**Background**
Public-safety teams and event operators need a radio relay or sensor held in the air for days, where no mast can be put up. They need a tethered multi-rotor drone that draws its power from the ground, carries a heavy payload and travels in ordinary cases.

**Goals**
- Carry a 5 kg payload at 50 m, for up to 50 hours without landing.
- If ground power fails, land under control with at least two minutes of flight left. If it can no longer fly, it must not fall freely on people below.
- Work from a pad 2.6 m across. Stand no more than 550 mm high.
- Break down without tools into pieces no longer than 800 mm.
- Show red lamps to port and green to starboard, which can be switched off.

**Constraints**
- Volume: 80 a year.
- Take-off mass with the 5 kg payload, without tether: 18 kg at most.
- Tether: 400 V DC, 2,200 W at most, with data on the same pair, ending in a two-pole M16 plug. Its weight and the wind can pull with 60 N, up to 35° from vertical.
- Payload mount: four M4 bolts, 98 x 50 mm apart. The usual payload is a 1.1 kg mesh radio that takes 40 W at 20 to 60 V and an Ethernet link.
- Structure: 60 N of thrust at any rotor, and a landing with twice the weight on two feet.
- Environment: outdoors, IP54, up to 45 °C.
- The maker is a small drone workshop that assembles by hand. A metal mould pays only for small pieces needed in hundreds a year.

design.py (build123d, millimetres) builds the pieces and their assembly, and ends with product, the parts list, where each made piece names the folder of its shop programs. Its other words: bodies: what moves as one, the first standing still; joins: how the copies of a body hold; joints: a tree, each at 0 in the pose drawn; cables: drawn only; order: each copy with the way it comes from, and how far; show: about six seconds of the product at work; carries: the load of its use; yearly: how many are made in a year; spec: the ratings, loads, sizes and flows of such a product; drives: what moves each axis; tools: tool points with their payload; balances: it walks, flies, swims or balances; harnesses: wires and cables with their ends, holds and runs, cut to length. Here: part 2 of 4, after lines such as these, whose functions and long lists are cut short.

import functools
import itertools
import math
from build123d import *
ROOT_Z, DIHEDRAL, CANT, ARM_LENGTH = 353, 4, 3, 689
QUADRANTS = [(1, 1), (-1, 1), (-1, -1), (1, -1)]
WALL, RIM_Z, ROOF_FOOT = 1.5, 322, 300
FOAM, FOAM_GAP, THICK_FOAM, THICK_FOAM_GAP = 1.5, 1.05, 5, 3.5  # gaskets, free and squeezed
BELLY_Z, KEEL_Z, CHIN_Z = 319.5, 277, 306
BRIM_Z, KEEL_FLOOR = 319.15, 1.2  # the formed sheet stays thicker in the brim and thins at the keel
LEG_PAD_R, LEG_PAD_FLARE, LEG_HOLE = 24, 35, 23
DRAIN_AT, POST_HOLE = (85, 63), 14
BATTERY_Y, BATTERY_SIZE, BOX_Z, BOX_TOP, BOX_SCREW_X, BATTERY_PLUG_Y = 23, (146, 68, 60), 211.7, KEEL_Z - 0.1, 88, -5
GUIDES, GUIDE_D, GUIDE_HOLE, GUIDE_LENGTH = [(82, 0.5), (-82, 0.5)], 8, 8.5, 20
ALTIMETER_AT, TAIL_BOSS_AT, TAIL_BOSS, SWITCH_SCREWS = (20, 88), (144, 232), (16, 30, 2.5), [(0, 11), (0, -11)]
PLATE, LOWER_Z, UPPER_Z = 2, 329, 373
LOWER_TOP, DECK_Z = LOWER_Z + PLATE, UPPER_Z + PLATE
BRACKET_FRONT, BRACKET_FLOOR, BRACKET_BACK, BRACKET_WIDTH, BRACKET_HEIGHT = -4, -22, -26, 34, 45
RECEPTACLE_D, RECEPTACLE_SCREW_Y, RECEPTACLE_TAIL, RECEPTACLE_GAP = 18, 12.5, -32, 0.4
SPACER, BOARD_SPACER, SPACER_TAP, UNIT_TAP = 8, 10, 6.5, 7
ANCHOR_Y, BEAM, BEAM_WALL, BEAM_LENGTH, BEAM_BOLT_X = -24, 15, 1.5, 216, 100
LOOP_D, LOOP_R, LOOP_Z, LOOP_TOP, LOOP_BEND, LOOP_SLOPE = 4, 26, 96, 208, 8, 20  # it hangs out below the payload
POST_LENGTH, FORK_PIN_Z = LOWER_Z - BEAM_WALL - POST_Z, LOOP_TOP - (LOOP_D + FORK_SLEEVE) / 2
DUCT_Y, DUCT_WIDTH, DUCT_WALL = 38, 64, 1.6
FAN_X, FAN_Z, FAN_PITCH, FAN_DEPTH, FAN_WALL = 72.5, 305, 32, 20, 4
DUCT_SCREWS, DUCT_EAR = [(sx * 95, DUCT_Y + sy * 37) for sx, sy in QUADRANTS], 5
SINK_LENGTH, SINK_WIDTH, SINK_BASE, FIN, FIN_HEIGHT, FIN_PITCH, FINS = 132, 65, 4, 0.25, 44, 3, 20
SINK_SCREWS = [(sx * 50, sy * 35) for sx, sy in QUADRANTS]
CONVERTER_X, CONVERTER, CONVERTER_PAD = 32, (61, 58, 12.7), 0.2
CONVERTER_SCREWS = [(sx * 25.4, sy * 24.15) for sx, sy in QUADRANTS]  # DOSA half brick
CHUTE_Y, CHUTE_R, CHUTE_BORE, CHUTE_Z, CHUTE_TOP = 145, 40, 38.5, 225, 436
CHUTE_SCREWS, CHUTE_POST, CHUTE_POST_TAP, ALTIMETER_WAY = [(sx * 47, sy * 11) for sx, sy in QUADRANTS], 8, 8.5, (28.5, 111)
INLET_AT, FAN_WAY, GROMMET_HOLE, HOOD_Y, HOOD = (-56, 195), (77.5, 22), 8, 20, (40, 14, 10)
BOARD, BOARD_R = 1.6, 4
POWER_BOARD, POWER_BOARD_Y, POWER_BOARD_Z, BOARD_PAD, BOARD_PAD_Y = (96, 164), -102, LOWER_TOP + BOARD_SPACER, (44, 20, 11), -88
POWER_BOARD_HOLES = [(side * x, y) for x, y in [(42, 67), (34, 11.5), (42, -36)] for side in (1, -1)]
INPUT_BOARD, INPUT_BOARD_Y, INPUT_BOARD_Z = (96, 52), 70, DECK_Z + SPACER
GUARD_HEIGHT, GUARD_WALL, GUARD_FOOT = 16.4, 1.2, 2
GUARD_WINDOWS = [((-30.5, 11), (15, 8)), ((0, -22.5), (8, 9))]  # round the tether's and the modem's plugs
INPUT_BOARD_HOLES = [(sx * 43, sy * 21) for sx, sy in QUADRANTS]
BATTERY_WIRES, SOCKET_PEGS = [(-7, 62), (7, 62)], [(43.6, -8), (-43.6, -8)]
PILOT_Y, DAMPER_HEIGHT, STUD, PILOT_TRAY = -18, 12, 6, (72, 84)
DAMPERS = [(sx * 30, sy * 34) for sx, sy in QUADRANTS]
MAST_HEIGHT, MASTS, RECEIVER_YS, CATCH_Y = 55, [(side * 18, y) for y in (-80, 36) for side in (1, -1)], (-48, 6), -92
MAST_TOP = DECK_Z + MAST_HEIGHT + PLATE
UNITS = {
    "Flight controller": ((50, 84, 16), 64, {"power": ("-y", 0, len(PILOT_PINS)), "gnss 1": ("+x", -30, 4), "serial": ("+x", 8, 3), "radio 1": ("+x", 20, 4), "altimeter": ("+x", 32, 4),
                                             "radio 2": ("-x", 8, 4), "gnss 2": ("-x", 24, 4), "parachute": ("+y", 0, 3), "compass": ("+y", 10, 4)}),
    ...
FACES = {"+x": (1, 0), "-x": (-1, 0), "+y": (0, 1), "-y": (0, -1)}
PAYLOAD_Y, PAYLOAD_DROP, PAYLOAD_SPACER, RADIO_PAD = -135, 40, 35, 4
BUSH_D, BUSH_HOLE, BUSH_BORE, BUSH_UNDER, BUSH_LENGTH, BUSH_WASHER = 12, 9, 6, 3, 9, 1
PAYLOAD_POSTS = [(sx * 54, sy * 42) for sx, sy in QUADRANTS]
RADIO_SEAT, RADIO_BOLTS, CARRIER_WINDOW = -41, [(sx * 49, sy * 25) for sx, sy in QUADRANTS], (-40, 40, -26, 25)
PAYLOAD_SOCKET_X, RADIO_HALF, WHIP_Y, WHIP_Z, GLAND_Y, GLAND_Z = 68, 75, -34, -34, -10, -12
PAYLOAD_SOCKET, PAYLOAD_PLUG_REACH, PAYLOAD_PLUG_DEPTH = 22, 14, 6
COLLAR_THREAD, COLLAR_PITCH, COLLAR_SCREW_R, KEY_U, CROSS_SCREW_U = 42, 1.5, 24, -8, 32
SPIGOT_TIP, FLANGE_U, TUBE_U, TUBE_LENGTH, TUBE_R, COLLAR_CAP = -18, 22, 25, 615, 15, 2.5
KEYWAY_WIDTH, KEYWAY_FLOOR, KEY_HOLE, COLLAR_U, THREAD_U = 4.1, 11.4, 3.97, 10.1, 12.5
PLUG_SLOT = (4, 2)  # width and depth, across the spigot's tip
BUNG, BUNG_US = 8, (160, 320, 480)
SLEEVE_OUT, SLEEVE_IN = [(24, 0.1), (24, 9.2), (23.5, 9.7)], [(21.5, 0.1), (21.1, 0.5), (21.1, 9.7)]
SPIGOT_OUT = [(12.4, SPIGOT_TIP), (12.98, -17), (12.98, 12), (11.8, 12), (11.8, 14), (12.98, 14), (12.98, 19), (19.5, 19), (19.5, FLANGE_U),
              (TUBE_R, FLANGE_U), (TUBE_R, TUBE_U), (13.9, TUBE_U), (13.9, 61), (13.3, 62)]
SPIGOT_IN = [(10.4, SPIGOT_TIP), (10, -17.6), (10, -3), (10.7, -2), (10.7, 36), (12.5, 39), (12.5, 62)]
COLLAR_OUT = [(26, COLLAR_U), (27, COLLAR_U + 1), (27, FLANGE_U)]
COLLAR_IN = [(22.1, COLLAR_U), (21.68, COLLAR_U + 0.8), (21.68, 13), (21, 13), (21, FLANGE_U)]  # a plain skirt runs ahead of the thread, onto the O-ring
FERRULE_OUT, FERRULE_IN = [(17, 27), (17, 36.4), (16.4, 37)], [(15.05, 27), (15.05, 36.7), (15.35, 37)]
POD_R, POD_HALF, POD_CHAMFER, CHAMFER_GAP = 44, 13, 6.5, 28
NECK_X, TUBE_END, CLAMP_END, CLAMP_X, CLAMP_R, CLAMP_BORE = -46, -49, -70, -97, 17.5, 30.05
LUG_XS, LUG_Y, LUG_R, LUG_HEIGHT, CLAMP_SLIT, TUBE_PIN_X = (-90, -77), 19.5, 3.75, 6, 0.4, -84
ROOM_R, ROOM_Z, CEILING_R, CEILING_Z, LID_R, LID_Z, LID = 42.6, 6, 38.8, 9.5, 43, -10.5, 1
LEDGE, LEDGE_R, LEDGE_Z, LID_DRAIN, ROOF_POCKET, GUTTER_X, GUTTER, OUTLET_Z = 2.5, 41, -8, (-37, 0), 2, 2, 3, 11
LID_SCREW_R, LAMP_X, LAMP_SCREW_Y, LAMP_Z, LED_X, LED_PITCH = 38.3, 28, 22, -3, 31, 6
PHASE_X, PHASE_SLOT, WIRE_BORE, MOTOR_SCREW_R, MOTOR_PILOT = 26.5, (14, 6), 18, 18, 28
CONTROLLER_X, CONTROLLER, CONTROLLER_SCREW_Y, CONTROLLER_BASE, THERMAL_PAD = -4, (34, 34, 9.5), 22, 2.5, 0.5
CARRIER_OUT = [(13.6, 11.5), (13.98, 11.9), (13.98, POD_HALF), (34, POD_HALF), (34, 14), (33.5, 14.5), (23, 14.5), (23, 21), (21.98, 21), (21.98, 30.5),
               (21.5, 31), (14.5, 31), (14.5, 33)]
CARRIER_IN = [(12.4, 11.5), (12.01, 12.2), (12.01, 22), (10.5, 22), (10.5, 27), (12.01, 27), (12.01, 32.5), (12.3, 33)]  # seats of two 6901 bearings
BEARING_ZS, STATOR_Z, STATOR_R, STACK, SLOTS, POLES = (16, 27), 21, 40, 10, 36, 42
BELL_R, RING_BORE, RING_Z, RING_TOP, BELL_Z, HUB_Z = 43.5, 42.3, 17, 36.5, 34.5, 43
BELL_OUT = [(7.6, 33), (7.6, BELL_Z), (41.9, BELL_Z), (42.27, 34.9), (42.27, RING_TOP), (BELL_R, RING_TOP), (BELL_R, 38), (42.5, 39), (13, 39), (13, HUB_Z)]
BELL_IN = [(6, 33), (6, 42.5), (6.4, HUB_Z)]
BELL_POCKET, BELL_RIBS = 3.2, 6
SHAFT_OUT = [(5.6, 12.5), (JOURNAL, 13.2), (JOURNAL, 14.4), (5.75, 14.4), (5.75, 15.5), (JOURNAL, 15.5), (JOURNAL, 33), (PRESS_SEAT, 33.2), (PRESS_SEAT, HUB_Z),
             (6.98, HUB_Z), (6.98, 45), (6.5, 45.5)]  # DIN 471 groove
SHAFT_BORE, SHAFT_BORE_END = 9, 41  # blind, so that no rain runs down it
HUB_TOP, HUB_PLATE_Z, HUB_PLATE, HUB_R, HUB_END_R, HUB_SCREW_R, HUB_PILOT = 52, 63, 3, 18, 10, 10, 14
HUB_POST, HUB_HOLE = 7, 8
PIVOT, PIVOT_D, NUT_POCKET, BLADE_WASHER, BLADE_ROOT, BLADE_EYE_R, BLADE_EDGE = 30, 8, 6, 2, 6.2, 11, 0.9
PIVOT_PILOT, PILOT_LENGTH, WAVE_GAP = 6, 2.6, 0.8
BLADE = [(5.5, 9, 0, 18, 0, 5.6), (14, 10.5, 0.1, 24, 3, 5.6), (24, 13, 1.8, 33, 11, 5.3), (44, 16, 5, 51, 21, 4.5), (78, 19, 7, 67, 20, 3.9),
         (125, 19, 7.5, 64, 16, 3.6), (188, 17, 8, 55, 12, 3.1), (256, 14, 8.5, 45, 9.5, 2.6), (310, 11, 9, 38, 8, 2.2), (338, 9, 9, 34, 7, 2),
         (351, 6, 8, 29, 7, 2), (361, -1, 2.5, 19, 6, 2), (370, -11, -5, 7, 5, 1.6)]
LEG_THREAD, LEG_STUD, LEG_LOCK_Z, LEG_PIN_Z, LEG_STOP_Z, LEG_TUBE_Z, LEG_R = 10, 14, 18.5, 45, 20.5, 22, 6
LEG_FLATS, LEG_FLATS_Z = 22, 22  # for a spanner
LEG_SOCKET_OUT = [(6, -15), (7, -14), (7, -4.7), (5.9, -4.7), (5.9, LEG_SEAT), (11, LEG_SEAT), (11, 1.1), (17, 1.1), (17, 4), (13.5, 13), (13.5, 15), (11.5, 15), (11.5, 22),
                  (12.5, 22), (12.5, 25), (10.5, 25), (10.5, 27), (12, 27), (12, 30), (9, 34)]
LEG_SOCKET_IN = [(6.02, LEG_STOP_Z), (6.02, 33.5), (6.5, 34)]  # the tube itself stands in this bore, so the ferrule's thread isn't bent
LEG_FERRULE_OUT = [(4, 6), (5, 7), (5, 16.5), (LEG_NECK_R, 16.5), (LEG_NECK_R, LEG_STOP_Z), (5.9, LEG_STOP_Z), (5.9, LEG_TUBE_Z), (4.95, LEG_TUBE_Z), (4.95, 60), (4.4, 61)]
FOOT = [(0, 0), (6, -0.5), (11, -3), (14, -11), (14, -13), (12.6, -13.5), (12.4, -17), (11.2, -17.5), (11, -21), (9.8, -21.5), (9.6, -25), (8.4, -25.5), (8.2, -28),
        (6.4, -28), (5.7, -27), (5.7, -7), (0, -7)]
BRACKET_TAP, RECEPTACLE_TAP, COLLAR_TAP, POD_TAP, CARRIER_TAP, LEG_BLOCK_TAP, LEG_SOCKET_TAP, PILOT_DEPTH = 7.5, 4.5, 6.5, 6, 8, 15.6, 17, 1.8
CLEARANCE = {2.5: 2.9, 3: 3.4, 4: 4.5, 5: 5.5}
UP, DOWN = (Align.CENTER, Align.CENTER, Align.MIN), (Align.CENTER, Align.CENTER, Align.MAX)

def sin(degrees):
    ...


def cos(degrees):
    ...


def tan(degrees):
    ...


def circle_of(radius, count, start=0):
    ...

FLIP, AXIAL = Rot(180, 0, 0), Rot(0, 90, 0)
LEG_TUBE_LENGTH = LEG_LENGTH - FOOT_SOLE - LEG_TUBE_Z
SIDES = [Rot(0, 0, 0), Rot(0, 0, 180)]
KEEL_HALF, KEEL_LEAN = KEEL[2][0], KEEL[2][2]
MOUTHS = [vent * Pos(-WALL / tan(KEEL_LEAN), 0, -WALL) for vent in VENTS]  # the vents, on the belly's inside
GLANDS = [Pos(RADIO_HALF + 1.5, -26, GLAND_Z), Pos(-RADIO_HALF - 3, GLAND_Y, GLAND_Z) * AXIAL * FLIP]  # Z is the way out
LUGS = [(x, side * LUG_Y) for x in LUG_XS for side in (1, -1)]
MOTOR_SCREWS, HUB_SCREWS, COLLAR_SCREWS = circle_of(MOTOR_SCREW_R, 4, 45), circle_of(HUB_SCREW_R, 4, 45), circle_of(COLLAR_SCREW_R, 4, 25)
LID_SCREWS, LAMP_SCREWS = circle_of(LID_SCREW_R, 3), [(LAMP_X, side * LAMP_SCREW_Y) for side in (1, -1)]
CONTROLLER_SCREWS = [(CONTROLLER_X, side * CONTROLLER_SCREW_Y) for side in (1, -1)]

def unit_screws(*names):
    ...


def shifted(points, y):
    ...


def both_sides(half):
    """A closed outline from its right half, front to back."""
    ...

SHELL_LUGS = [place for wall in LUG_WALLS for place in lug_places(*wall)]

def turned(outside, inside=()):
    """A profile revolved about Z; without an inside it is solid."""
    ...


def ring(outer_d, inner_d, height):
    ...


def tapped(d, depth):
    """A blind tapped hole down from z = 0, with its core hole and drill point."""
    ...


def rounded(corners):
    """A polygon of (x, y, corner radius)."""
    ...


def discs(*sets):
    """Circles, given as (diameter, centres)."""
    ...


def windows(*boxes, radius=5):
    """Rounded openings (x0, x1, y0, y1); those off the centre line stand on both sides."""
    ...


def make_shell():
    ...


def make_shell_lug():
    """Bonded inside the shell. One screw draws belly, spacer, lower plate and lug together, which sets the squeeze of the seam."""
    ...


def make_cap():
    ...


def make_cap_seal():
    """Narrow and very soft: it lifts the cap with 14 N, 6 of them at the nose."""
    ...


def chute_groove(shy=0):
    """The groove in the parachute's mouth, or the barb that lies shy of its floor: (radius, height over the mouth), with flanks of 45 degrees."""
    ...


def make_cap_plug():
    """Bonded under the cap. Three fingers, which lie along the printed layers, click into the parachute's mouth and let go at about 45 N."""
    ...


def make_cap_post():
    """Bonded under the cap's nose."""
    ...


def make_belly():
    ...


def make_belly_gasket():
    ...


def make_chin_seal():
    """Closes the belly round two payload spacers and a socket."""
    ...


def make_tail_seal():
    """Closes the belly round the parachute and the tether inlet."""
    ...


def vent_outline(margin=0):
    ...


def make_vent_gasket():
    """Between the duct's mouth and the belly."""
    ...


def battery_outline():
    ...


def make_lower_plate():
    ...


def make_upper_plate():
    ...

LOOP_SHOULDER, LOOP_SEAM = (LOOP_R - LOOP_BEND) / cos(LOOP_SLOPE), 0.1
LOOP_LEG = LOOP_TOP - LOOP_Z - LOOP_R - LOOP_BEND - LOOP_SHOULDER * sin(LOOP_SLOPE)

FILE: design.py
YOKE_LEG = 20
BOW_LEG = LOOP_LEG - YOKE_LEG - LOOP_SEAM


def make_tether_loop():
    """The bow of the link; its two ends are butt-welded to the yoke's."""
    with BuildPart() as loop:
        with BuildLine(Plane.XZ):
            Line((LOOP_R, BOW_LEG), (LOOP_R, 0))
            ThreePointArc((LOOP_R, 0), (0, -LOOP_R), (-LOOP_R, 0))
            Line((-LOOP_R, 0), (-LOOP_R, BOW_LEG))
        with BuildSketch(Pos(LOOP_R, 0, BOW_LEG)):
            Circle(LOOP_D / 2)
        sweep()
    return loop.part


def make_loop_yoke():
    """The gabled top of the link, which hangs on the fork's sleeve."""
    eaves = YOKE_LEG + LOOP_BEND * tan((90 - LOOP_SLOPE) / 2)
    with BuildPart() as yoke:
        with BuildLine(Plane.XZ):
            FilletPolyline((LOOP_R, 0), (LOOP_R, eaves), (0, eaves + LOOP_R * tan(LOOP_SLOPE)), (-LOOP_R, eaves), (-LOOP_R, 0), radius=LOOP_BEND)
        with BuildSketch(Pos(LOOP_R, 0, 0)):
            Circle(LOOP_D / 2)
        sweep()
    return yoke.part


@functools.cache
def make_chute_post():
    """Ties the two plates together under the parachute's flange, so that both take the opening shock."""
    height = UPPER_Z - LOWER_TOP
    with BuildPart() as post:
        Cylinder(CHUTE_POST / 2, height, align=UP)
        with Locations(Pos(0, 0, height), FLIP):
            add(tapped(4, CHUTE_POST_TAP), mode=Mode.SUBTRACT)
    return post.part


SINK_TAPS = SINK_SCREWS + [(side * CONVERTER_X + x, y) for side in (1, -1) for x, y in CONVERTER_SCREWS]


def make_heat_sink():
    """The base under the converters, which is the duct's roof."""
    with BuildPart() as sink:
        with BuildSketch():
            RectangleRounded(SINK_LENGTH, SINK_WIDTH, 1)
            with Locations(*circle_of(SINK_SCREWS[0][0], 2)):
                SlotCenterToCenter(2 * SINK_SCREWS[0][1], 10, rotation=90)
            add(discs((3, SINK_TAPS)), mode=Mode.SUBTRACT)
        extrude(amount=SINK_BASE)
    return sink.part


def make_fin_pack():
    """Folded strip, bonded under the base. It fills the duct: 19 m3/h through 0.23 m2 take 66 W away at a rise of about 20 K."""
    with BuildPart() as fins:
        with BuildSketch(Plane.XZ):
            with Locations(*[(k * FIN_PITCH, FIN_HEIGHT / 2) for k in range(FINS)]):
                Rectangle(FIN, FIN_HEIGHT)
            with Locations(*[((k + 0.5) * FIN_PITCH, FIN / 2 if k % 2 else FIN_HEIGHT - FIN / 2) for k in range(FINS - 1)]):
                Rectangle(FIN_PITCH, FIN)
        extrude(amount=-SINK_LENGTH)
    return fins.part


DUCT_Z, DUCT_FLOOR_X, DUCT_ROOF_X, PLUG_SHELF, PLUG_SCREW_X = KEEL_Z + KEEL_FLOOR + 0.1, 95, 101, 8, 17


def duct_end(z, inset=0):
    """A point of the duct's end, which follows the keel's flank at the gasket's distance."""
    return KEEL_HALF - (BELLY_Z - DUCT_Z - z) * tan(KEEL_LEAN) - (WALL + THICK_FOAM_GAP + inset) / cos(KEEL_LEAN), z


def make_duct():
    """A drained trough from vent to vent, round the sink's fins, with two fan walls, and the battery's plug and guides. It unscrews from below."""
    height, fan_z, plug_y = LOWER_Z - DUCT_Z, FAN_Z - DUCT_Z, BATTERY_PLUG_Y - DUCT_Y
    posts, guides, nuts, drains = (shifted(points, -DUCT_Y) for points in (DUCT_SCREWS, GUIDES, both_sides([(BOX_SCREW_X, BATTERY_Y)]), both_sides([DRAIN_AT])))
    eaves = duct_end(height - 9, 2)
    with BuildPart() as duct:
        with BuildSketch(Plane.XZ):
            Polygon(*both_sides([(DUCT_FLOOR_X, 0), duct_end(12.5), duct_end(height)]), align=None)
        extrude(amount=DUCT_WIDTH / 2, both=True)
        chamfer(duct.edges().group_by(Axis.Z)[0].filter_by(Axis.X), 0.8)
        with BuildSketch(Plane.XZ):
            Polygon(*both_sides([(DUCT_FLOOR_X - 0.7, DUCT_WALL), duct_end(12.5, 2), eaves, (eaves[0] - 5, height - DUCT_WALL), (DUCT_ROOF_X, height - DUCT_WALL),
                                 (DUCT_ROOF_X, height)]), align=None)
        extrude(amount=DUCT_WIDTH / 2 - DUCT_WALL, both=True, mode=Mode.SUBTRACT)
        for mouth in MOUTHS:
            extrude(Pos(0, -DUCT_Y, -DUCT_Z) * mouth * vent_outline(), amount=-THICK_FOAM_GAP - 2.5, mode=Mode.SUBTRACT)
        with BuildSketch(Plane.YZ.offset(FAN_X - FAN_WALL), Plane.YZ.offset(-FAN_X)):
            Rectangle(DUCT_WIDTH - 2, height, align=(Align.CENTER, Align.MIN))
            with Locations((0, fan_z)):
                Circle(19, mode=Mode.SUBTRACT)
                with GridLocations(FAN_PITCH, FAN_PITCH, 2, 2):
                    Circle(CLEARANCE[3] / 2, mode=Mode.SUBTRACT)
            with Locations((drains[0][1], DUCT_WALL + 1.5)):
                Rectangle(4, 3, mode=Mode.SUBTRACT)
        extrude(amount=FAN_WALL)
        with Locations((0, 0, height - SINK_BASE - 0.2)):
            Box(SINK_LENGTH + 1, 100, 10, align=UP, mode=Mode.SUBTRACT)
        with BuildSketch(Plane.XY.offset(height - SPACER)):  # ears
            with Locations(*circle_of(posts[0][0], 2)):
                RectangleRounded(12, 2 * posts[0][1] + 8, 3)
            Rectangle(4 * posts[0][0], DUCT_WIDTH - DUCT_WALL, mode=Mode.SUBTRACT)
            add(discs((CLEARANCE[3], posts)), mode=Mode.SUBTRACT)
        extrude(amount=-DUCT_EAR)
        with Locations(*guides):
            add(turned([(GUIDE_HOLE / 2 + 2, 0), (GUIDE_HOLE / 2 + 2, GUIDE_LENGTH - 2), (2, GUIDE_LENGTH + 3)]))
            add(turned([(GUIDE_HOLE / 2, 0), (GUIDE_HOLE / 2, GUIDE_LENGTH - 4), (0, GUIDE_LENGTH + 1)]), mode=Mode.SUBTRACT)
        extrude(discs((10, nuts)), amount=6.2)
        extrude(discs((5, nuts), (3, drains)), amount=6.2, mode=Mode.SUBTRACT)
        with BuildSketch():
            with Locations((0, plug_y + 1)):
                RectangleRounded(2 * PLUG_SCREW_X + 16, 22, 1)
            with Locations((0, plug_y)):
                Rectangle(21.6, 10.6, mode=Mode.SUBTRACT)
            add(discs((2.3, both_sides([(PLUG_SCREW_X, plug_y)]))), mode=Mode.SUBTRACT)
        extrude(amount=PLUG_SHELF)
        with BuildSketch(Plane.YZ.offset(PLUG_SCREW_X + 5.5), Plane.YZ.offset(-PLUG_SCREW_X - 8)):  # ribs against the push of plugging in
            Polygon((plug_y - 8, PLUG_SHELF), (plug_y + 12, PLUG_SHELF), (plug_y + 12, height - 8), align=None)
        extrude(amount=2.5)
    return duct.part


def make_pilot_tray():
    with BuildPart() as tray:
        with BuildSketch():
            RectangleRounded(*PILOT_TRAY, 6)
            RectangleRounded(40, 48, 6, mode=Mode.SUBTRACT)
            add(discs((CLEARANCE[3], DAMPERS + [(x, y - PILOT_Y) for x, y, z in unit_screws("Flight controller")])), mode=Mode.SUBTRACT)
        extrude(amount=PLATE)
    return tray.part


def make_antenna_deck():
    """Holds the two satellite receivers above the other units, and the cap's catch."""
    with BuildPart() as deck:
        with BuildSketch():
            add(rounded(both_sides([(9, CATCH_Y - 8, 5), (24, MASTS[0][1] - 5, 5), (24, MASTS[2][1] + 6, 5)])))
            add(discs((CLEARANCE[3], MASTS + unit_screws("Satellite receiver")), (GROMMET_HOLE, [(0, CATCH_Y)])), mode=Mode.SUBTRACT)
            add(windows(*[(-16, 16, y - 10, y + 10) for y in RECEIVER_YS]), mode=Mode.SUBTRACT)
        extrude(amount=PLATE)
    return deck.part


def make_payload_plate():
    with BuildPart() as plate:
        with BuildSketch():
            add(rounded(both_sides([(24, -63, 60), (60, -52, 20), (86, 0, 20), (62, 50, 10)])))
            add(discs((BUSH_HOLE, PAYLOAD_POSTS), (5.4, RADIO_BOLTS)), mode=Mode.SUBTRACT)
            add(windows(CARRIER_WINDOW), mode=Mode.SUBTRACT)
        extrude(amount=PLATE)
    return plate.part


def make_radio_pad():
    """Keeps the radio's heat from the carrier."""
    with BuildPart() as pad:
        with BuildSketch():
            add(rounded(both_sides([(26, -56, 4), (44, -33, 6), (58, -33, 4), (58, 33, 4)])))
            add(windows(CARRIER_WINDOW), mode=Mode.SUBTRACT)
            add(discs((CLEARANCE[4], RADIO_BOLTS)), mode=Mode.SUBTRACT)
        extrude(amount=RADIO_PAD)
    return pad.part


def bare_board(size, radius, *holes):
    with BuildPart() as board:
        with BuildSketch():
            RectangleRounded(*size, radius)
            add(discs(*holes), mode=Mode.SUBTRACT)
        extrude(amount=BOARD)
    return board.part


LAMP_BOARD, LAMP_BOARD_R, LAMP_BOARD_HOLES = (12, 52), 5.5, [(0, LAMP_SCREW_Y), (0, -LAMP_SCREW_Y)]


def make_power_board():
    return bare_board(POWER_BOARD, BOARD_R, (3.2, POWER_BOARD_HOLES), (4.4, BATTERY_WIRES))


def make_input_board():
    return bare_board(INPUT_BOARD, BOARD_R, (3.2, INPUT_BOARD_HOLES), (3, SOCKET_PEGS))


def make_input_guard():
    """A hood over the 400 V board, against fingers and rain when the cap is off; the board's four screws hold its feet."""
    (length, width), (x, y) = INPUT_BOARD, INPUT_BOARD_HOLES[0]
    with BuildPart() as guard:
        with BuildSketch() as plan:
            RectangleRounded(length, width, BOARD_R)
            with Locations(*[(sx * (x + 6), sy * (y + 6)) for sx, sy in QUADRANTS]):
                RectangleRounded(19, 19, 3, mode=Mode.SUBTRACT)
        extrude(amount=GUARD_HEIGHT)
        with BuildSketch():
            RectangleRounded(length, width, BOARD_R)
            add(discs((CLEARANCE[3], INPUT_BOARD_HOLES)), mode=Mode.SUBTRACT)
        extrude(amount=GUARD_FOOT)
        with BuildSketch():
            add(plan.sketch)
            offset(amount=-GUARD_WALL)
        extrude(amount=GUARD_HEIGHT - GUARD_WALL, mode=Mode.SUBTRACT)
        with Locations(*[(side * length / 2, SOCKET_PEGS[0][1]) for side in (1, -1)]):  # ways for the shrouded plugs
            Box(6, 14, 11, align=UP, mode=Mode.SUBTRACT)
        for at, size in GUARD_WINDOWS:
            with Locations(at):
                Box(*size, GUARD_HEIGHT, align=UP, mode=Mode.SUBTRACT)
    return guard.part


@functools.cache
def make_lamp_board():
    return bare_board(LAMP_BOARD, LAMP_BOARD_R, (2.7, LAMP_BOARD_HOLES))


# ================================================================ Arm
LOCK_ANGLES = (-CANT, 180 + CANT)  # the lock screw's hole in the tube gives the motor its cant, one way or the other


@functools.cache
def make_socket_sleeve():
    """Covers the socket's neck between panel and collar."""
    return turned(SLEEVE_OUT, SLEEVE_IN)


def cross_hole(d, z):
    with BuildPart() as hole:
        with Locations((0, 0, z)):
            Cylinder(d / 2, 60, rotation=(90, 0, 0))
    return hole.part


@functools.cache
def make_spigot():
    with BuildPart() as spigot:
        add(turned(SPIGOT_OUT, SPIGOT_IN))
        with BuildSketch(Plane.XZ.offset(-KEYWAY_FLOOR)):
            with Locations((0, SPIGOT_TIP)):
                SlotCenterToCenter(2 * (KEY_U + 1 - SPIGOT_TIP), KEYWAY_WIDTH, rotation=90)
        extrude(amount=-3, mode=Mode.SUBTRACT)
        add(cross_hole(3, CROSS_SCREW_U), mode=Mode.SUBTRACT)
        with Locations((0, 0, SPIGOT_TIP)):  # clocks and seats the plug
            Box(2 * TUBE_R, *PLUG_SLOT, align=UP, mode=Mode.SUBTRACT)
    return spigot.part


@functools.cache
def make_collar():
    """Finely knurled; thread, O-ring and both faces of its cap run in silicone grease, so that it turns with under 1 N m."""
    with BuildPart() as collar:
        add(turned(COLLAR_OUT, COLLAR_IN))
        with Locations(*[(x, y, FLANGE_U) for x, y in COLLAR_SCREWS]):
            add(tapped(2.5, COLLAR_TAP), mode=Mode.SUBTRACT)
    return collar.part


@functools.cache
def make_collar_cap():
    with BuildPart() as cap:
        add(ring(2 * COLLAR_OUT[-1][0], 2 * TUBE_R + 0.8, COLLAR_CAP))
        with Locations(*COLLAR_SCREWS):
            Hole(1.35)
    return cap.part


@functools.cache
def make_bright_ring():
    """The collar backs onto it, and so draws the arm out of its socket."""
    return ring(40, 2 * TUBE_R + 0.2, 2)


@functools.cache
def make_tube_ferrule():
    with BuildPart() as ferrule:
        add(turned(FERRULE_OUT, FERRULE_IN))
        add(cross_hole(3.2, CROSS_SCREW_U), mode=Mode.SUBTRACT)
    return ferrule.part


@functools.cache
def make_arm_tube():
    with BuildPart() as tube:
        add(ring(2 * TUBE_R, 2 * TUBE_R - 2, TUBE_LENGTH))
        add(cross_hole(3.1, CROSS_SCREW_U - TUBE_U), mode=Mode.SUBTRACT)
        with Locations(*[Pos(0, 0, ARM_LENGTH + TUBE_PIN_X - TUBE_U) * Rot(0, 0, angle) * AXIAL for angle in LOCK_ANGLES]):
            Cylinder(1.55, 20, align=UP, mode=Mode.SUBTRACT)
    return tube.part


@functools.cache
def make_wire_bung():
    """Keeps the wires off the tube's wall."""
    return ring(2 * TUBE_R - 1.4, 6, BUNG)


def clamp_section():
    with BuildSketch() as section:
        Circle(CLAMP_R)
        Rectangle(2 * (LUG_Y + LUG_R + 0.5), 2 * LUG_HEIGHT)
        fillet([v for v in section.vertices() if abs(v.X) < CLAMP_R and abs(v.Y) > 1], 3.2)
    return section.sketch


def clamp_plan():
    with BuildSketch() as plan:
        with Locations((CLAMP_X, 0)):
            Rectangle(80, 2 * CLAMP_R + 0.4)
        with Locations(*[(x, 0) for x in LUG_XS]):
            RectangleRounded(2 * LUG_R, 2 * (LUG_Y + LUG_R), 3)
        fillet([v for v in plan.vertices() if abs(abs(v.Y) - CLAMP_R - 0.2) < 0.01 and abs(v.X - CLAMP_X) < 30], 2.2)
    return plan.sketch


def clamp_half(end):
    """The upper half of the tube clamp, with two lugs a side."""
    with BuildPart() as half:
        extrude(Plane.YZ.offset(CLAMP_X) * clamp_section(), amount=end - CLAMP_X, dir=(1, 0, 0))
        extrude(Pos(0, 0, CLAMP_SLIT) * clamp_plan(), amount=CLAMP_R + 1, dir=(0, 0, 1), mode=Mode.INTERSECT)
    return half.part


def pod_outline():
    with BuildSketch() as outline:
        Circle(POD_R)
        Rectangle(-NECK_X, 2 * CLAMP_R + 0.4, align=(Align.MAX, Align.CENTER))
        fillet([v for v in outline.vertices() if NECK_X + 1 < v.X < 0], 4.2)
    return outline.sketch


def phase_slot():
    with BuildSketch() as slot:
        with Locations((PHASE_X, 0)):
            SlotOverall(*PHASE_SLOT, rotation=90)
    return slot.sketch


def tube_bore():
    r = CLAMP_BORE / 2
    return AXIAL * turned([(r + 1, CLAMP_X - 0.6), (r, CLAMP_X + 0.4), (r, TUBE_END)])


def pod_room(posts, radius=LEDGE_R, corner=4.2):
    """The pod's inside in plan, with screw posts that grow from its wall."""
    with BuildSketch() as room:
        Circle(radius)
        for x, y in posts:
            with Locations(Pos(x, y) * Rot(0, 0, math.degrees(math.atan2(y, x))) * Pos(10, 0)):
                SlotCenterToCenter(20, 7, mode=Mode.SUBTRACT)
        offset(amount=-corner)
        offset(amount=corner)
    return room.sketch


def pod_undercut():
    """The wall is thinned above the gasket's ledge."""
    return pod_room(LID_SCREWS + LAMP_SCREWS, ROOM_R, 6.2)


def roof_pocket():
    """The roof is thinned behind the speed controller; beside it, under the gutter, it keeps its full thickness."""
    with BuildSketch() as pocket:
        with Locations((-28.5, 0)):
            RectangleRounded(11, 34, 4.2)
    return pocket.sketch


@functools.cache
def make_motor_housing():
    with BuildPart() as housing:
        with BuildSketch(Plane.XY.offset(-POD_HALF)):
            add(pod_outline())
        extrude(amount=2 * POD_HALF)
        with BuildPart(mode=Mode.SUBTRACT):  # the bevel runs out on each side of the neck
            low = POD_HALF - POD_CHAMFER - 1
            with BuildSketch(Plane.XZ.rotated((0, 0, CHAMFER_GAP - 180))):
                Polygon((POD_R + 1, low), (POD_R + 10, low + 9), (POD_R - 8, low + 9), align=None)
            revolve(axis=Axis.Z, revolution_arc=360 - 2 * CHAMFER_GAP)
        with Locations(*[Rot(0, 0, side * (180 - CHAMFER_GAP)) * Pos(POD_R + 1, 0, low - 0.02) for side in (1, -1)]):
            Cone(0, 9, 9, align=UP, mode=Mode.SUBTRACT)
        with BuildSketch(Plane.YZ.offset(CLAMP_END)):
            Circle(CLAMP_R)
        extrude(amount=NECK_X - CLAMP_END)
        add(clamp_half(CLAMP_END))
        add(tube_bore(), mode=Mode.SUBTRACT)
        with Locations(Pos(TUBE_END, 0, 0) * AXIAL):
            Cylinder(WIRE_BORE / 2, 26, mode=Mode.SUBTRACT)
        with Locations((0, 0, LID_Z)):
            Cylinder(LID_R, 5, align=DOWN, mode=Mode.SUBTRACT)
        extrude(Pos(0, 0, LID_Z) * pod_room(LID_SCREWS), amount=LAMP_Z - LID_Z, mode=Mode.SUBTRACT)
        extrude(Pos(0, 0, LAMP_Z) * pod_room(LID_SCREWS + LAMP_SCREWS), amount=ROOM_Z - LAMP_Z, mode=Mode.SUBTRACT)
        extrude(Pos(0, 0, ROOM_Z) * pod_room(LID_SCREWS + LAMP_SCREWS, CEILING_R), amount=CEILING_Z - ROOM_Z, mode=Mode.SUBTRACT)
        extrude(Pos(0, 0, LEDGE_Z) * pod_undercut(), amount=ROOM_Z - LEDGE_Z, mode=Mode.SUBTRACT)
        extrude(Pos(0, 0, CEILING_Z) * roof_pocket(), amount=ROOF_POCKET, mode=Mode.SUBTRACT)
        add(Pos(0, 0, LID_Z) * ring(2 * LID_R, 2 * (LID_R - LEDGE), FOAM_GAP), mode=Mode.SUBTRACT)  # the lid stops on the screw posts, over the gasket's ledge
        with Locations((0, 0, POD_HALF)):
            Cylinder(MOTOR_PILOT / 2, PILOT_DEPTH, align=DOWN, mode=Mode.SUBTRACT)
        with Locations((GUTTER_X, 0, POD_HALF)):  # drains the room under the bearings and the carrier's vents to both sides
            Box(GUTTER, 2 * POD_R, PILOT_DEPTH, align=DOWN, mode=Mode.SUBTRACT)
        with BuildSketch():
            add(discs((3, LUGS + CONTROLLER_SCREWS + [(TUBE_PIN_X, 0)])))
            add(phase_slot())
        extrude(amount=20, mode=Mode.SUBTRACT)
        with Locations(*[Pos(x, y, CEILING_Z) * FLIP for x, y in MOTOR_SCREWS]):
            add(turned([(CLEARANCE[4] / 2, -5), (CLEARANCE[4] / 2, -2.25), (5, 0.5)]), mode=Mode.SUBTRACT)  # ISO 10642 M4
        with Locations(*[Pos(x, y, LID_Z) * FLIP for x, y in LID_SCREWS], *[Pos(x, y, LAMP_Z) * FLIP for x, y in LAMP_SCREWS]):
            add(tapped(2.5, POD_TAP), mode=Mode.SUBTRACT)
    return housing.part


@functools.cache
def make_clamp_cap():
    with BuildPart() as cap:
        add(clamp_half(CLAMP_END - CLAMP_SLIT))
        add(tube_bore(), mode=Mode.SUBTRACT)
        extrude(discs((CLEARANCE[3], LUGS)), amount=CLAMP_R, mode=Mode.SUBTRACT)
        extrude(Pos(0, 0, LUG_HEIGHT - 0.5) * discs((6, LUGS)), amount=CLAMP_R, mode=Mode.SUBTRACT)
    return cap.part


@functools.cache
def make_pod_lid():
    with BuildPart() as lid:
        with BuildSketch():
            Circle(LID_R - 0.2)
            add(discs((CLEARANCE[2.5], LID_SCREWS), (1.5, [LID_DRAIN]), (4.5, [(LED_X, k * LED_PITCH) for k in (-1, 0, 1)])), mode=Mode.SUBTRACT)
        extrude(amount=LID)
    return lid.part


@functools.cache
def make_lid_gasket():
    return ring(2 * LID_R, 2 * LEDGE_R - 0.6, FOAM)


@functools.cache
def make_lamp_window():
    with BuildPart() as window:
        with BuildSketch():
            RectangleRounded(10, 4 * LED_PITCH, 2)
        extrude(amount=1)
    return window.part


# ================================================================ Motor and propeller
CARRIER_VENT, VENT_ARC = 6, 48


@functools.cache
def make_stator_carrier():
    with BuildPart() as carrier:
        add(turned(CARRIER_OUT, CARRIER_IN))
        with Locations(*[Pos(x, y, POD_HALF) * FLIP for x, y in MOTOR_SCREWS]):
            add(tapped(4, CARRIER_TAP), mode=Mode.SUBTRACT)
        with BuildSketch(Plane.XY.offset(POD_HALF)):
            for middle in range(0, 360, 90):
                SlotArc(Edge.make_circle(MOTOR_SCREW_R, start_angle=middle - VENT_ARC / 2, end_angle=middle + VENT_ARC / 2), CARRIER_VENT)
            add(phase_slot())
        extrude(amount=20, mode=Mode.SUBTRACT)
    return carrier.part


def bell_pocket():
    """One of the pockets between the ribs under the bell, which stir the air over the windings."""
    with BuildSketch() as pocket:
        Circle(RING_BORE - 2)
        Circle(HUB_SCREW_R + 4, mode=Mode.SUBTRACT)
        Polygon((3, 0), *[(3 + 60 * cos(180 / BELL_RIBS), side * 60 * sin(180 / BELL_RIBS)) for side in (-1, 1)], align=None, mode=Mode.INTERSECT)
        fillet(pocket.vertices(), 3.5)
    return pocket.sketch


@functools.cache
def make_bell():
    with BuildPart() as bell:
        add(turned(BELL_OUT, BELL_IN))
        with BuildSketch(Plane.XY.offset(BELL_Z)):
            add([Rot(0, 0, 360 * k / BELL_RIBS) * bell_pocket() for k in range(BELL_RIBS)])
        extrude(amount=BELL_POCKET, mode=Mode.SUBTRACT)
        extrude(discs((3, HUB_SCREWS)), amount=HUB_Z, mode=Mode.SUBTRACT)
    return bell.part


@functools.cache
def make_rotor_ring():
    return ring(2 * BELL_R, 2 * RING_BORE, RING_TOP - RING_Z)


@functools.cache
def make_motor_shaft():
    return turned(SHAFT_OUT, [(SHAFT_BORE / 2, SHAFT_OUT[0][1]), (SHAFT_BORE / 2, SHAFT_BORE_END), (0, SHAFT_BORE_END + SHAFT_BORE / 2 / tan(59)), (0, SHAFT_OUT[-1][1])])


@functools.cache
def make_stator():
    with BuildPart() as stator:
        with BuildSketch():
            Circle(STATOR_R)
            Circle(STATOR_R - 1, mode=Mode.SUBTRACT)
            with PolarLocations(STATOR_R, SLOTS, 180 / SLOTS):
                Rectangle(4, 1.6, mode=Mode.SUBTRACT)
            with PolarLocations(34.2, SLOTS):
                Rectangle(10.4, 2.4)
            Circle(30)
            Circle(22, mode=Mode.SUBTRACT)
        extrude(amount=STACK)
        with BuildSketch(Plane.XY.offset(-2)):  # coils
            with PolarLocations(34.5, SLOTS):
                Rectangle(8, 4.8)
        extrude(amount=STACK + 4)
        with BuildSketch():  # potted outlet of the leads, sealed into the pod's roof with silicone
            add(phase_slot())
            offset(amount=-0.15)
        extrude(amount=OUTLET_Z - STATOR_Z)
    return stator.part


@functools.cache
def make_magnet_ring():
    with BuildPart() as magnets:
        add(ring(2 * RING_BORE - 0.06, 2 * STATOR_R + 0.8, STACK + 2))
        with BuildSketch(Plane.XY.offset(1.5)):
            with PolarLocations(STATOR_R + 1, POLES):
                Rectangle(4, 1.2)
        extrude(amount=STACK + 1, mode=Mode.SUBTRACT)
    return magnets.part


@functools.cache
def make_circlip():
    with BuildPart() as clip:
        with BuildSketch():
            Circle(7.8)
            Circle(5.75, mode=Mode.SUBTRACT)
            with Locations((7, 0)):
                Rectangle(4, 2, mode=Mode.SUBTRACT)
        extrude(amount=1)
    return clip.part


def hub_outline():
    lean = math.degrees(math.asin((HUB_R - HUB_END_R) / PIVOT))
    flank = [(HUB_R * sin(lean), HUB_R * cos(lean)), (PIVOT + HUB_END_R * sin(lean), HUB_END_R * cos(lean))]
    with BuildSketch() as outline:
        Polygon(*both_sides([*[(x, -y) for x, y in flank], *reversed(flank)]), align=None)
        add(discs((2 * HUB_R, [(0, 0)]), (2 * HUB_END_R, circle_of(PIVOT, 2))))
    return outline.sketch

def hub_pockets():
    """Under each arm of the hub, round the pivot's nut, and the pilot between them."""
    with BuildSketch() as pockets:
        add(hub_outline())
        offset(amount=-1.8)
        Rectangle(2 * HUB_SCREW_R + 3, 60, mode=Mode.SUBTRACT)
        fillet([v for v in pockets.vertices() if abs(v.X) < PIVOT / 2], 4.2)
        Circle(HUB_PILOT / 2)
    return pockets.sketch


@functools.cache
def make_hub():
    with BuildPart() as hub:
        extrude(hub_outline(), amount=HUB_TOP - HUB_Z)
        extrude(discs((HUB_POST, HUB_SCREWS)), amount=HUB_PLATE_Z - HUB_Z)
        extrude(discs((3.2, HUB_SCREWS), (PIVOT_PILOT, circle_of(PIVOT, 2))), amount=HUB_PLATE_Z - HUB_Z, mode=Mode.SUBTRACT)
        extrude(hub_pockets(), amount=NUT_POCKET, mode=Mode.SUBTRACT)
    return hub.part


@functools.cache
def make_hub_plate():
    with BuildPart() as plate:
        with BuildSketch():
            add(hub_outline())
            add(discs((3.3, HUB_SCREWS), (PIVOT_PILOT, circle_of(PIVOT, 2)), (HUB_HOLE, [(0, 0)])), mode=Mode.SUBTRACT)
            for sx, sy in QUADRANTS:
                with Locations((sx * 18, sy * 5.8)):
                    SlotOverall(11, 6, rotation=-sx * sy * 10, mode=Mode.SUBTRACT)
        extrude(amount=HUB_PLATE)
    return plate.part


PIVOT_BORE, PIVOT_GAP = 4.1, HUB_PLATE_Z - HUB_TOP
PIVOT_END = [(PIVOT_PILOT / 2 - 0.3, -PILOT_LENGTH), (PIVOT_PILOT / 2 - 0.015, 0.3 - PILOT_LENGTH), (PIVOT_PILOT / 2 - 0.015, 0), (PIVOT_D / 2 - 0.075, 0)]
PIVOT_OUT = [*PIVOT_END, *[(r, PIVOT_GAP - z) for r, z in reversed(PIVOT_END)]]


@functools.cache
def make_pivot_sleeve():
    """Its ends stand in hub and plate and take the blade's pull."""
    return turned(PIVOT_OUT, [(PIVOT_BORE / 2, PIVOT_OUT[0][1]), (PIVOT_BORE / 2, PIVOT_OUT[-1][1])])


@functools.cache
def make_blade_washer():
    return ring(18, PIVOT_D + 0.2, BLADE_WASHER)


def blade_stations(count=40):
    """The blade's sections at even steps, on curves through the listed ones that never overshoot them."""
    rates = [[(v - u) / (b[0] - a[0]) for u, v in zip(a, b)] for a, b in zip(BLADE, BLADE[1:])]
    slopes = [rates[0], *([2 * p * q / (p + q) if p * q > 0 else 0 for p, q in zip(a, b)] for a, b in zip(rates, rates[1:])), rates[-1]]
    for step in range(count + 1):
        x = BLADE[0][0] + (BLADE[-1][0] - BLADE[0][0]) * step / count
        k = sum(row[0] < x for row in BLADE[1:-1])
        span = BLADE[k + 1][0] - BLADE[k][0]
        t = (x - BLADE[k][0]) / span
        yield [(1 - t) ** 2 * ((1 + 2 * t) * a + t * span * p) + t * t * ((3 - 2 * t) * b + (t - 1) * span * q) for a, b, p, q in zip(BLADE[k], BLADE[k + 1], slopes[k], slopes[k + 1])]


def chord_point(row, along, over=0):
    """A point of a blade section: a fraction along the chord, and a height over it."""
    _, y, z, chord, pitch, _ = row
    return Vector(y - along * chord * cos(pitch), z - along * chord * sin(pitch) + over)


@functools.cache
def make_blade_ccw():
    form = [(0, 0), (0.04, 0.45), (0.14, 0.83), (0.33, 1), (0.65, 0.7), (1, 0)]  # thickness along the chord
    with BuildPart() as blade:
        for row in blade_stations():
            swell, camber = row[5] - BLADE_EDGE, 0.5 + 0.4 * math.tanh(row[0] / 50)
            back = [chord_point(row, along, BLADE_EDGE / 2 + camber * swell * t) for along, t in form]
            face = [chord_point(row, along, -BLADE_EDGE / 2 - (1 - camber) * swell * t) for along, t in form]
            with BuildSketch(Plane.YZ.offset(row[0])):
                with BuildLine():
                    add([Edge.make_spline(side, parameters=[math.sqrt(along + 0.02) for along, t in form]) for side in (back, face)])
                    Line(back[0], face[0])
                    Line(back[-1], face[-1])
                make_face()
        loft()
        add(turned([(BLADE_EYE_R - 0.1, -BLADE_ROOT / 2), (BLADE_EYE_R, 0), (BLADE_EYE_R - 0.1, BLADE_ROOT / 2)]))
        Hole(PIVOT_D / 2)
    return blade.part


@functools.cache
def make_blade_cw():
    with BuildPart() as blade:
        add(make_blade_ccw())
        mirror(about=Plane.XZ, mode=Mode.REPLACE)
    return blade.part


# ================================================================ Leg
@functools.cache
def make_leg_socket():
    with BuildPart() as socket:
        add(turned(LEG_SOCKET_OUT))
        add(turned(LEG_SOCKET_IN), mode=Mode.SUBTRACT)
        with Locations((0, 0, LEG_STOP_Z)):
            add(tapped(LEG_THREAD, LEG_SOCKET_TAP), mode=Mode.SUBTRACT)
        with Locations(*[(x, y, LEG_FLATS_Z) for x, y in circle_of(LEG_FLATS / 2 + 2, 2, 90)]):
            Box(30, 4, 20, align=UP, mode=Mode.SUBTRACT)
        with Locations(Pos(0, 0, LEG_LOCK_Z) * AXIAL):
            Cylinder(1.5, 20, align=UP, mode=Mode.SUBTRACT)
    return socket.part


@functools.cache
def make_leg_ferrule():
    with BuildPart() as ferrule:
        add(turned(LEG_FERRULE_OUT))
        add(Rot(0, 0, 90) * cross_hole(2.5, LEG_PIN_Z), mode=Mode.SUBTRACT)
    return ferrule.part


@functools.cache
def make_leg_tube():
    with BuildPart() as tube:
        add(ring(2 * LEG_R, 2 * LEG_R - 2, LEG_TUBE_LENGTH))
        with Locations(Pos(0, 0, LEG_PIN_Z - LEG_TUBE_Z) * AXIAL):
            Cylinder(1.3, 10, align=UP, mode=Mode.SUBTRACT)
    return tube.part


@functools.cache
def make_leg_gasket():
    return ring(33, LEG_HOLE - 1, FOAM)


@functools.cache
def make_foot():
    return turned(FOOT)


# ================================================================ Bought parts
@functools.cache
def make_screw(d, length, head):
    """ISO 7380 "button", ISO 4762 "cap", ISO 10642 "sunk" or DIN 653 "thumb" screw."""
    r, key = d / 2, {2.5: 1.5, 3: 2, 4: 2.5, 5: 3}[d] + 0.5 * (head == "cap")
    shape = {"button": [(r, 0), (0.95 * d, 0), (0.95 * d, 0.08 * d), (0.8 * d, 0.32 * d), (0.42 * d, 0.55 * d)],
             "cap": [(r, 0), (0.75 * d + 0.5, 0), (0.75 * d + 0.5, 0.9 * d), (0.75 * d + 0.2, d)],
             "sunk": [(r, -0.62 * d), (1.12 * d, 0)], "thumb": [(r, 0), (2 * d, 0), (2 * d, 3.5)]}[head]
    with BuildPart() as screw:
        add(turned([(0.77 * r, -length), (r, 0.12 * d - length), *shape]))
        with BuildSketch(Plane.XY.offset(shape[-1][1])):
            RegularPolygon(key / 2, 6, major_radius=False)
        extrude(amount=-0.4 * d, mode=Mode.SUBTRACT)
    return screw.part


@functools.cache
def make_hexagon(flats, d, height):
    """A nut, or a spacer tapped right through."""
    with BuildPart() as nut:
        with BuildSketch():
            RegularPolygon(flats / 2, 6, major_radius=False)
            Circle(d / 2, mode=Mode.SUBTRACT)
        extrude(amount=height)
    return nut.part


@functools.cache
def make_locknut(d=4):
    flats, body = 1.5 * d + 1, 0.8 * d
    with BuildPart() as nut:
        add(make_hexagon(flats, d, body))
        add(turned([(0.47 * flats, body), (0.4 * flats, d + 1)], [(d / 2, body), (d / 2, d + 1)]))
    return nut.part


@functools.cache
def make_wave_washer():
    """Bowed, and drawn 0.2 into the washer that it presses."""
    r, strip = 7.5, 0.5
    crown = WAVE_GAP + 0.2 - strip
    with BuildPart() as washer:
        with BuildSketch(Plane.XZ):
            with BuildLine():
                low, high = (ThreePointArc((-r - 0.1, z), (0, z + crown), (r + 0.1, z)) for z in (0, strip))
                Line(low @ 0, high @ 0)
                Line(low @ 1, high @ 1)
            make_face()
        extrude(amount=r + 1, both=True)
        add(ring(2 * r, PIVOT_D + 0.4, 2), mode=Mode.INTERSECT)
    return washer.part


@functools.cache
def make_spacer(height):
    """M3, with a stud below and a tapped hole above."""
    with BuildPart() as spacer:
        with BuildSketch():
            RegularPolygon(2.75, 6, major_radius=False)
        extrude(amount=height)
        Cylinder(1.5, STUD, align=DOWN)
        with Locations((0, 0, height)):
            Hole(1.5, SPACER_TAP)
    return spacer.part


@functools.cache
def make_damper():
    return turned([(1.5, -STUD), (1.5, 0), (4.5, 0), (4.5, 2), (3.5, 6), (4.5, 10), (4.5, DAMPER_HEIGHT)], [(0, -STUD), (0, 7), (1.5, 7), (1.5, DAMPER_HEIGHT)])


def make_block(length, width, height, radius=1):
    with BuildPart() as block:
        with BuildSketch():
            RectangleRounded(length, width, radius)
        extrude(amount=height)
    return block.part


PLUG_LENGTH, ARM_CONTACTS = 14, [(3, circle_of(3.5, 2, 90)), (1, [(sx * 4.5, sy * 1.5) for sx, sy in QUADRANTS])]
POLARISER_X, POLARISER_R, POLARISER_LENGTH = 6.8, 1.25, 10


@functools.cache
def make_arm_plug():
    """Its two ears lie in the spigot's slot. The long pin leads the contacts in, and stops an arm that is upside down before contacts or collar engage."""
    with BuildPart() as plug:
        Cylinder(9.95, PLUG_LENGTH, align=UP)
        Box(24, PLUG_SLOT[0] - 0.1, PLUG_SLOT[1], align=UP)
        for d, centres in ARM_CONTACTS:
            with Locations(*centres):
                add(turned([(d / 2 - 0.35, -6), (d / 2, -5.3), (d / 2, 0)]))
        with Locations((POLARISER_X, 0)):
            add(turned([(0.4, -POLARISER_LENGTH), (POLARISER_R, 1.5 - POLARISER_LENGTH), (POLARISER_R, 0)]))
    return plug.part


@functools.cache
def make_arm_receptacle():
    with BuildPart() as receptacle:
        add(turned([(RECEPTACLE_D / 2, RECEPTACLE_TAIL), (RECEPTACLE_D / 2, SPIGOT_TIP - RECEPTACLE_GAP)]))
        with BuildSketch(Plane.XY.offset(BRACKET_BACK)):
            SlotOverall(33, 21, rotation=90)
            add(discs((3.2, circle_of(RECEPTACLE_SCREW_Y, 2, 90))), mode=Mode.SUBTRACT)
        extrude(amount=-2.5)
        extrude(Pos(0, 0, SPIGOT_TIP) * discs(*ARM_CONTACTS), amount=-7, mode=Mode.SUBTRACT)
        with Locations((POLARISER_X, 0, SPIGOT_TIP)):
            Cylinder(POLARISER_R + 0.1, POLARISER_LENGTH + 1, align=DOWN, mode=Mode.SUBTRACT)
    return receptacle.part


def controller_outline():
    with BuildSketch() as outline:
        RectangleRounded(*CONTROLLER[:2], 2)
        SlotCenterToCenter(2 * CONTROLLER_SCREW_Y, 8, rotation=90)
        add(discs((3.2, circle_of(CONTROLLER_SCREW_Y, 2, 90))), mode=Mode.SUBTRACT)
    return outline.sketch


@functools.cache
def make_speed_controller():
    with BuildPart() as controller:
        add(make_block(*CONTROLLER, 2))
        extrude(controller_outline(), amount=CONTROLLER_BASE)
    return controller.part


@functools.cache
def make_thermal_pad():
    with BuildPart() as pad:
        extrude(controller_outline(), amount=THERMAL_PAD)
    return pad.part


@functools.cache
def make_converter():
    with BuildPart() as converter:
        add(make_block(*CONVERTER, 2))
        with Locations((0, HOOD_Y, CONVERTER[2])):
            Box(*HOOD, align=UP)
        with Locations(*CONVERTER_SCREWS):
            Hole(1.65)
    return converter.part


@functools.cache
def make_converter_pad():
    with BuildPart() as pad:
        add(make_block(*CONVERTER[:2], CONVERTER_PAD, 2))
        with Locations(*CONVERTER_SCREWS):
            Hole(1.65)
    return pad.part


@functools.cache
def make_fan():
    with BuildPart() as fan:
        add(make_block(40, 40, FAN_DEPTH, 3))
        extrude(discs((38, [(0, 0)]), (3.4, [(sx * FAN_PITCH / 2, sy * FAN_PITCH / 2) for sx, sy in QUADRANTS])), amount=FAN_DEPTH, mode=Mode.SUBTRACT)
        Cylinder(9, FAN_DEPTH - 1, align=UP)
        with Locations(*[Rot(0, 0, 360 * k / 7) * Pos(13.8, 0, FAN_DEPTH / 2) * Rot(40, 0, 0) for k in range(7)]):
            Box(11, 9, 0.8)
    return fan.part


@functools.cache
def make_grommet(hole=GROMMET_HOLE, bore=6, sheet=PLATE):
    r = hole / 2
    return turned([(r + 0.9, -1.2), (r + 0.9, 0), (r, 0), (r, sheet), (r + 0.9, sheet), (r + 0.9, sheet + 1.2)], [(bore / 2, -1.2), (bore / 2, sheet + 1.2)])


@functools.cache
def make_payload_bush():
    r, neck, top = BUSH_D / 2, BUSH_HOLE / 2, BUSH_LENGTH - BUSH_UNDER
    return turned([(r, -BUSH_UNDER), (r, 0), (neck, 0), (neck, PLATE), (r, PLATE), (r, top)], [(BUSH_BORE / 2, -BUSH_UNDER), (BUSH_BORE / 2, top)])


def make_battery():
    with BuildPart() as battery:
        extrude(battery_outline(), amount=BATTERY_SIZE[2])
        with Locations((0, BATTERY_PLUG_Y - BATTERY_Y, BATTERY_SIZE[2])):
            Box(21, 10, 10, align=DOWN, mode=Mode.SUBTRACT)  # XT90
    return battery.part


def make_battery_plug():
    with BuildPart() as plug:
        with BuildSketch():
            SlotCenterToCenter(2 * PLUG_SCREW_X - 3, 13)
            add(discs((3.4, circle_of(PLUG_SCREW_X, 2))), mode=Mode.SUBTRACT)
        extrude(amount=2.5)
        Box(21, 10, PLUG_SHELF + WALL + 10, align=DOWN)  # XT90
    return plug.part


TRIGGER_Y, TRIGGER_Z, CUT_OFF_X = -CHUTE_R - 12, 38, -9


def make_parachute():
    with BuildPart() as chute:
        low, top = CHUTE_Z - DECK_Z, CHUTE_TOP - DECK_Z
        add(turned([(CHUTE_R - 3, low), (CHUTE_R, low + 3), (CHUTE_R, top)], [(0, low), (0, top - 13), (CHUTE_BORE, top - 13), (CHUTE_BORE, top - 1.5), (CHUTE_BORE + 0.7, top)]))
        add(Pos(0, 0, top) * turned(chute_groove()), mode=Mode.SUBTRACT)
        with BuildSketch():
            RectangleRounded(106, 44, 6)
            add(discs((CLEARANCE[4], CHUTE_SCREWS)), mode=Mode.SUBTRACT)
        extrude(amount=3)
        with Locations((0, TRIGGER_Y + 9, TRIGGER_Z)):
            Box(30, 18, 22)
        for x, width in ((0, 5.5), (CUT_OFF_X, 4.2)):  # JST GH 3 and 2
            with Locations((x, TRIGGER_Y, TRIGGER_Z)):
                Box(width, 6.4, 4.6, mode=Mode.SUBTRACT)
    return chute.part


@functools.cache
def make_panel_socket(thread, barrel, length):
    return turned([(barrel / 2, -length), (barrel / 2, -3), (barrel / 2 + 1, -3), (barrel / 2 + 1, 0), (thread / 2, 0), (thread / 2, 8)],
                  [(barrel / 2 - 2, -length), (barrel / 2 - 2, 7 - length), (0, 7 - length), (0, 8)])


@functools.cache
def make_payload_plug():
    with BuildPart() as plug:
        add(turned([(4, -10), (5, -9), (5, 0), (3, 0), (3, PAYLOAD_PLUG_DEPTH)]))
        with Locations(Pos(0, 0, -5) * AXIAL):
            Cylinder(3.2, PAYLOAD_PLUG_REACH, align=UP)
    return plug.part


def make_safety_switch():
    with BuildPart() as switch:
        add(make_block(*TAIL_BOSS[:2], 1.5, 3))
        add(make_block(12, 14, 4, 2))
        add(turned([(3, 0), (3, 6), (1.5, 6), (2.2, 11), (1.2, 12)]))
        Box(5.4, 4.6, 6.4, mode=Mode.SUBTRACT)  # JST GH 3
        with Locations(*SWITCH_SCREWS):
            Hole(1.6)
    return switch.part


def socket_frame(unit, socket):
    """The mouth of a unit's socket: X points out, Y along the row."""
    (length, width, height), _, sockets = UNITS[unit]
    face, along, _ = sockets[socket]
    x, y = FACES[face]
    return Pos(x * length / 2 if x else along, y * width / 2 if y else along, height / 2) * Rot(0, 0, math.degrees(math.atan2(y, x)))


@functools.cache
def make_unit(unit):
    (length, width, height), pitch, sockets = UNITS[unit]
    with BuildPart() as case:
        add(make_block(length, width, height, 3))
        with Locations((0, pitch / 2), (0, -pitch / 2)):
            Cylinder(1.5, UNIT_TAP, align=UP, mode=Mode.SUBTRACT)
        for socket, (_, _, ways) in sockets.items():
            with Locations(socket_frame(unit, socket)):
                Box(6.4, 1.25 * ways + 1.7, 4.6, mode=Mode.SUBTRACT)
        with Locations((0, 0, height)):
            if unit == "Flight controller":
                Box(38, 38, 21, align=UP)  # inertial block
            if unit == "Satellite receiver":
                Box(25, 25, 4, align=UP)  # patch
            if unit == "Companion computer":
                with GridLocations(5, 0, 7, 1):
                    Box(1.5, width - 12, 5, align=UP)
            if unit == "Backup radio":
                with Locations((0, 16)):
                    Cylinder(3.5, 40, align=UP)  # stub antenna, inside the shell's ear
    return case.part


def make_radio():
    """The payload; its top lies at z = 0."""
    with BuildPart() as radio:
        with Locations((0, 2, -4)):
            Box(2 * RADIO_HALF, 88, 57, align=DOWN)
            with Locations((0, -4, -6)):
                Box(2 * RADIO_HALF, 96, 21, align=DOWN)
        fillet(radio.edges().filter_by(Axis.Y).group_by(Axis.Z)[-1], 3)
        Box(2 * RADIO_HALF - 8, 70, 4, align=DOWN)
        with BuildSketch(Plane.YZ.offset(-1.1), mode=Mode.PRIVATE) as fin:
            with Locations((-2, -48)):
                RectangleRounded(96, 38, 2)
        for k in range(-10, 11):
            extrude(Pos(7 * k, 0, 0) * fin.sketch, amount=2.2)
        extrude(Pos(0, 0, -67) * discs((11, RADIO_BOLTS), (8, [(sx * 70, sy * 41) for sx, sy in QUADRANTS])), amount=8)
        extrude(discs((CLEARANCE[4], RADIO_BOLTS)), amount=-67, mode=Mode.SUBTRACT)
        extrude(Pos(0, 0, RADIO_SEAT) * discs((8, RADIO_BOLTS)), amount=-30, mode=Mode.SUBTRACT)
        with BuildSketch(Plane.XZ):  # mounting ears
            with Locations((0, -46)):
                RectangleRounded(206, 49, 7)
            with Locations((0, -71)):
                Rectangle(2 * RADIO_HALF - 2, 16, mode=Mode.SUBTRACT)
        extrude(amount=5)
        with BuildSketch(Plane.XZ.offset(5)):
            add(windows((RADIO_HALF + 1, 100, -67.5, -24.5), radius=4))
        extrude(amount=-1.5, mode=Mode.SUBTRACT)
        with Locations(Pos(89, 0, -53) * Rot(90, 0, 0)):
            Cylinder(3.2, 12, mode=Mode.SUBTRACT)
        with Locations(Pos(-89, 0, -53) * Rot(90, 0, 0)):
            Cylinder(3.2, 9, align=UP)
        with Locations(*[Pos(x, -50, -21) * Rot(90, 0, 0) for x in (-37, 0, 37)]):
            Cylinder(1.8, 6, mode=Mode.SUBTRACT)
        with Locations(*RADIO_SCREWS):
            Cylinder(1.5, 6.5, align=DOWN, mode=Mode.SUBTRACT)
        with Locations(*GLANDS):
            Cylinder(3, 10, align=DOWN)
        with Locations(*RADIO_PORTS):
            Cylinder(7.5, 6, align=DOWN)
            Cylinder(3, 5, align=DOWN, mode=Mode.SUBTRACT)
    return radio.part


RADIO_PORTS = [Pos(RADIO_HALF + 1, WHIP_Y, WHIP_Z) * AXIAL * Rot(0, 0, -92), Pos(-RADIO_HALF - 1, WHIP_Y, WHIP_Z) * Rot(0, 0, 180) * AXIAL, Pos(-18, -51, -33) * Rot(90, 0, 0)]
RADIO_SCREWS = [side * Pos(RADIO_HALF, y, z) * AXIAL for side in SIDES for y in (-41, 41) for z in (-13, -22)]


@functools.cache
def make_antenna_jack():
    with BuildPart() as jack:
        with BuildSketch():
            RegularPolygon(7.5, 6)
        extrude(amount=4)
        add(turned([(3, -4), (3, 4), (4, 4), (4, 10)], [(0, -4), (0, 7), (2, 7), (2, 10)]))
    return jack.part


@functools.cache
def make_whip():
    """Z is the axis of its plug; the blade leaves the knuckle along X."""
    with BuildPart() as whip:
        add(turned([(6.5, 0), (6.5, 14), (5.5, 15), (6, 24), (4, 26), (4, 35)], [(4, 0), (4, 7), (0, 7), (0, 35)]))
        with Locations(Pos(0, 0, 35) * AXIAL):
            add(turned([(3, -8), (5.5, -5), (6, 10), (5.5, 70), (4.5, 105), (2.8, 135), (2.4, 180), (1.2, 182)]))
    return whip.part


@functools.cache
def make_clinch_nut():
    return turned([(2.7, -0.9), (2.7, 0), (3.95, 0), (3.95, 2)], [(2, -0.9), (2, 2)])


@functools.cache
def make_tapping_screw(length):
    with BuildPart() as screw:
        add(turned([(0.3, -length), (1.45, 2.3 - length), (1.45, 0), (2.75, 0), (2.75, 1.4), (1.8, 2.4)]))
        with Locations(Pos(0, 0, 2.4), Pos(0, 0, 2.4) * Rot(0, 0, 90)):
            Box(2.8, 0.7, 2.4, mode=Mode.SUBTRACT)
    return screw.part


# ================================================================ Assembly
def on(frames, points, z=0, turn=Location()):
    """Places at the given points of each frame."""
    return [frame * Pos(x, y, z) * turn for frame in frames for x, y, *_ in points]


HERE, MIDDLE = [Location()], [(0, 0)]
FORK = Pos(0, ANCHOR_Y, FORK_PIN_Z) * Rot(-90, 0, 0)

if __name__ == "__main__":
    button = lambda d, length: make_screw(d, length, "button")
    assembly = Compound(children=[
        Pos(0, 0, LOWER_Z) * make_lower_plate(),  # Lower plate-1
        Pos(0, 0, UPPER_Z) * make_upper_plate(),  # Upper plate-1
        Location() * make_shell(),  # Shell-1
        *[place * make_shell_lug() for place in SHELL_LUGS],  # Shell lug
        *[place * FLIP * turned([(2, -4), (2, 0)], [(1.5, -4), (1.5, 0)]) for place in SHELL_LUGS],  # Lug insert
        Location() * make_belly(),  # Belly-1
        Location() * make_cap(),  # Cap-1
        Location() * make_cap_seal(),  # Cap seal-1
        Pos(0, CHUTE_Y, CHUTE_TOP) * make_cap_plug(),  # Cap plug-1
        Pos(0, CATCH_Y, MAST_TOP) * make_cap_post(),  # Cap post-1
        Pos(0, CATCH_Y, MAST_TOP - PLATE) * make_grommet(),  # Cap grommet-1
        Pos(0, 0, BELLY_Z + WALL) * make_belly_gasket(),  # Belly gasket-1
        *[Pos(0, PAYLOAD_Y, CHIN_Z + WALL) * side * make_chin_seal() for side in SIDES],  # Chin seal
        Pos(0, 0, BELLY_Z + WALL) * make_tail_seal(),  # Tail seal-1
        *[mouth * Pos(0, 0, -THICK_FOAM) * make_vent_gasket() for mouth in MOUTHS],  # Vent gasket
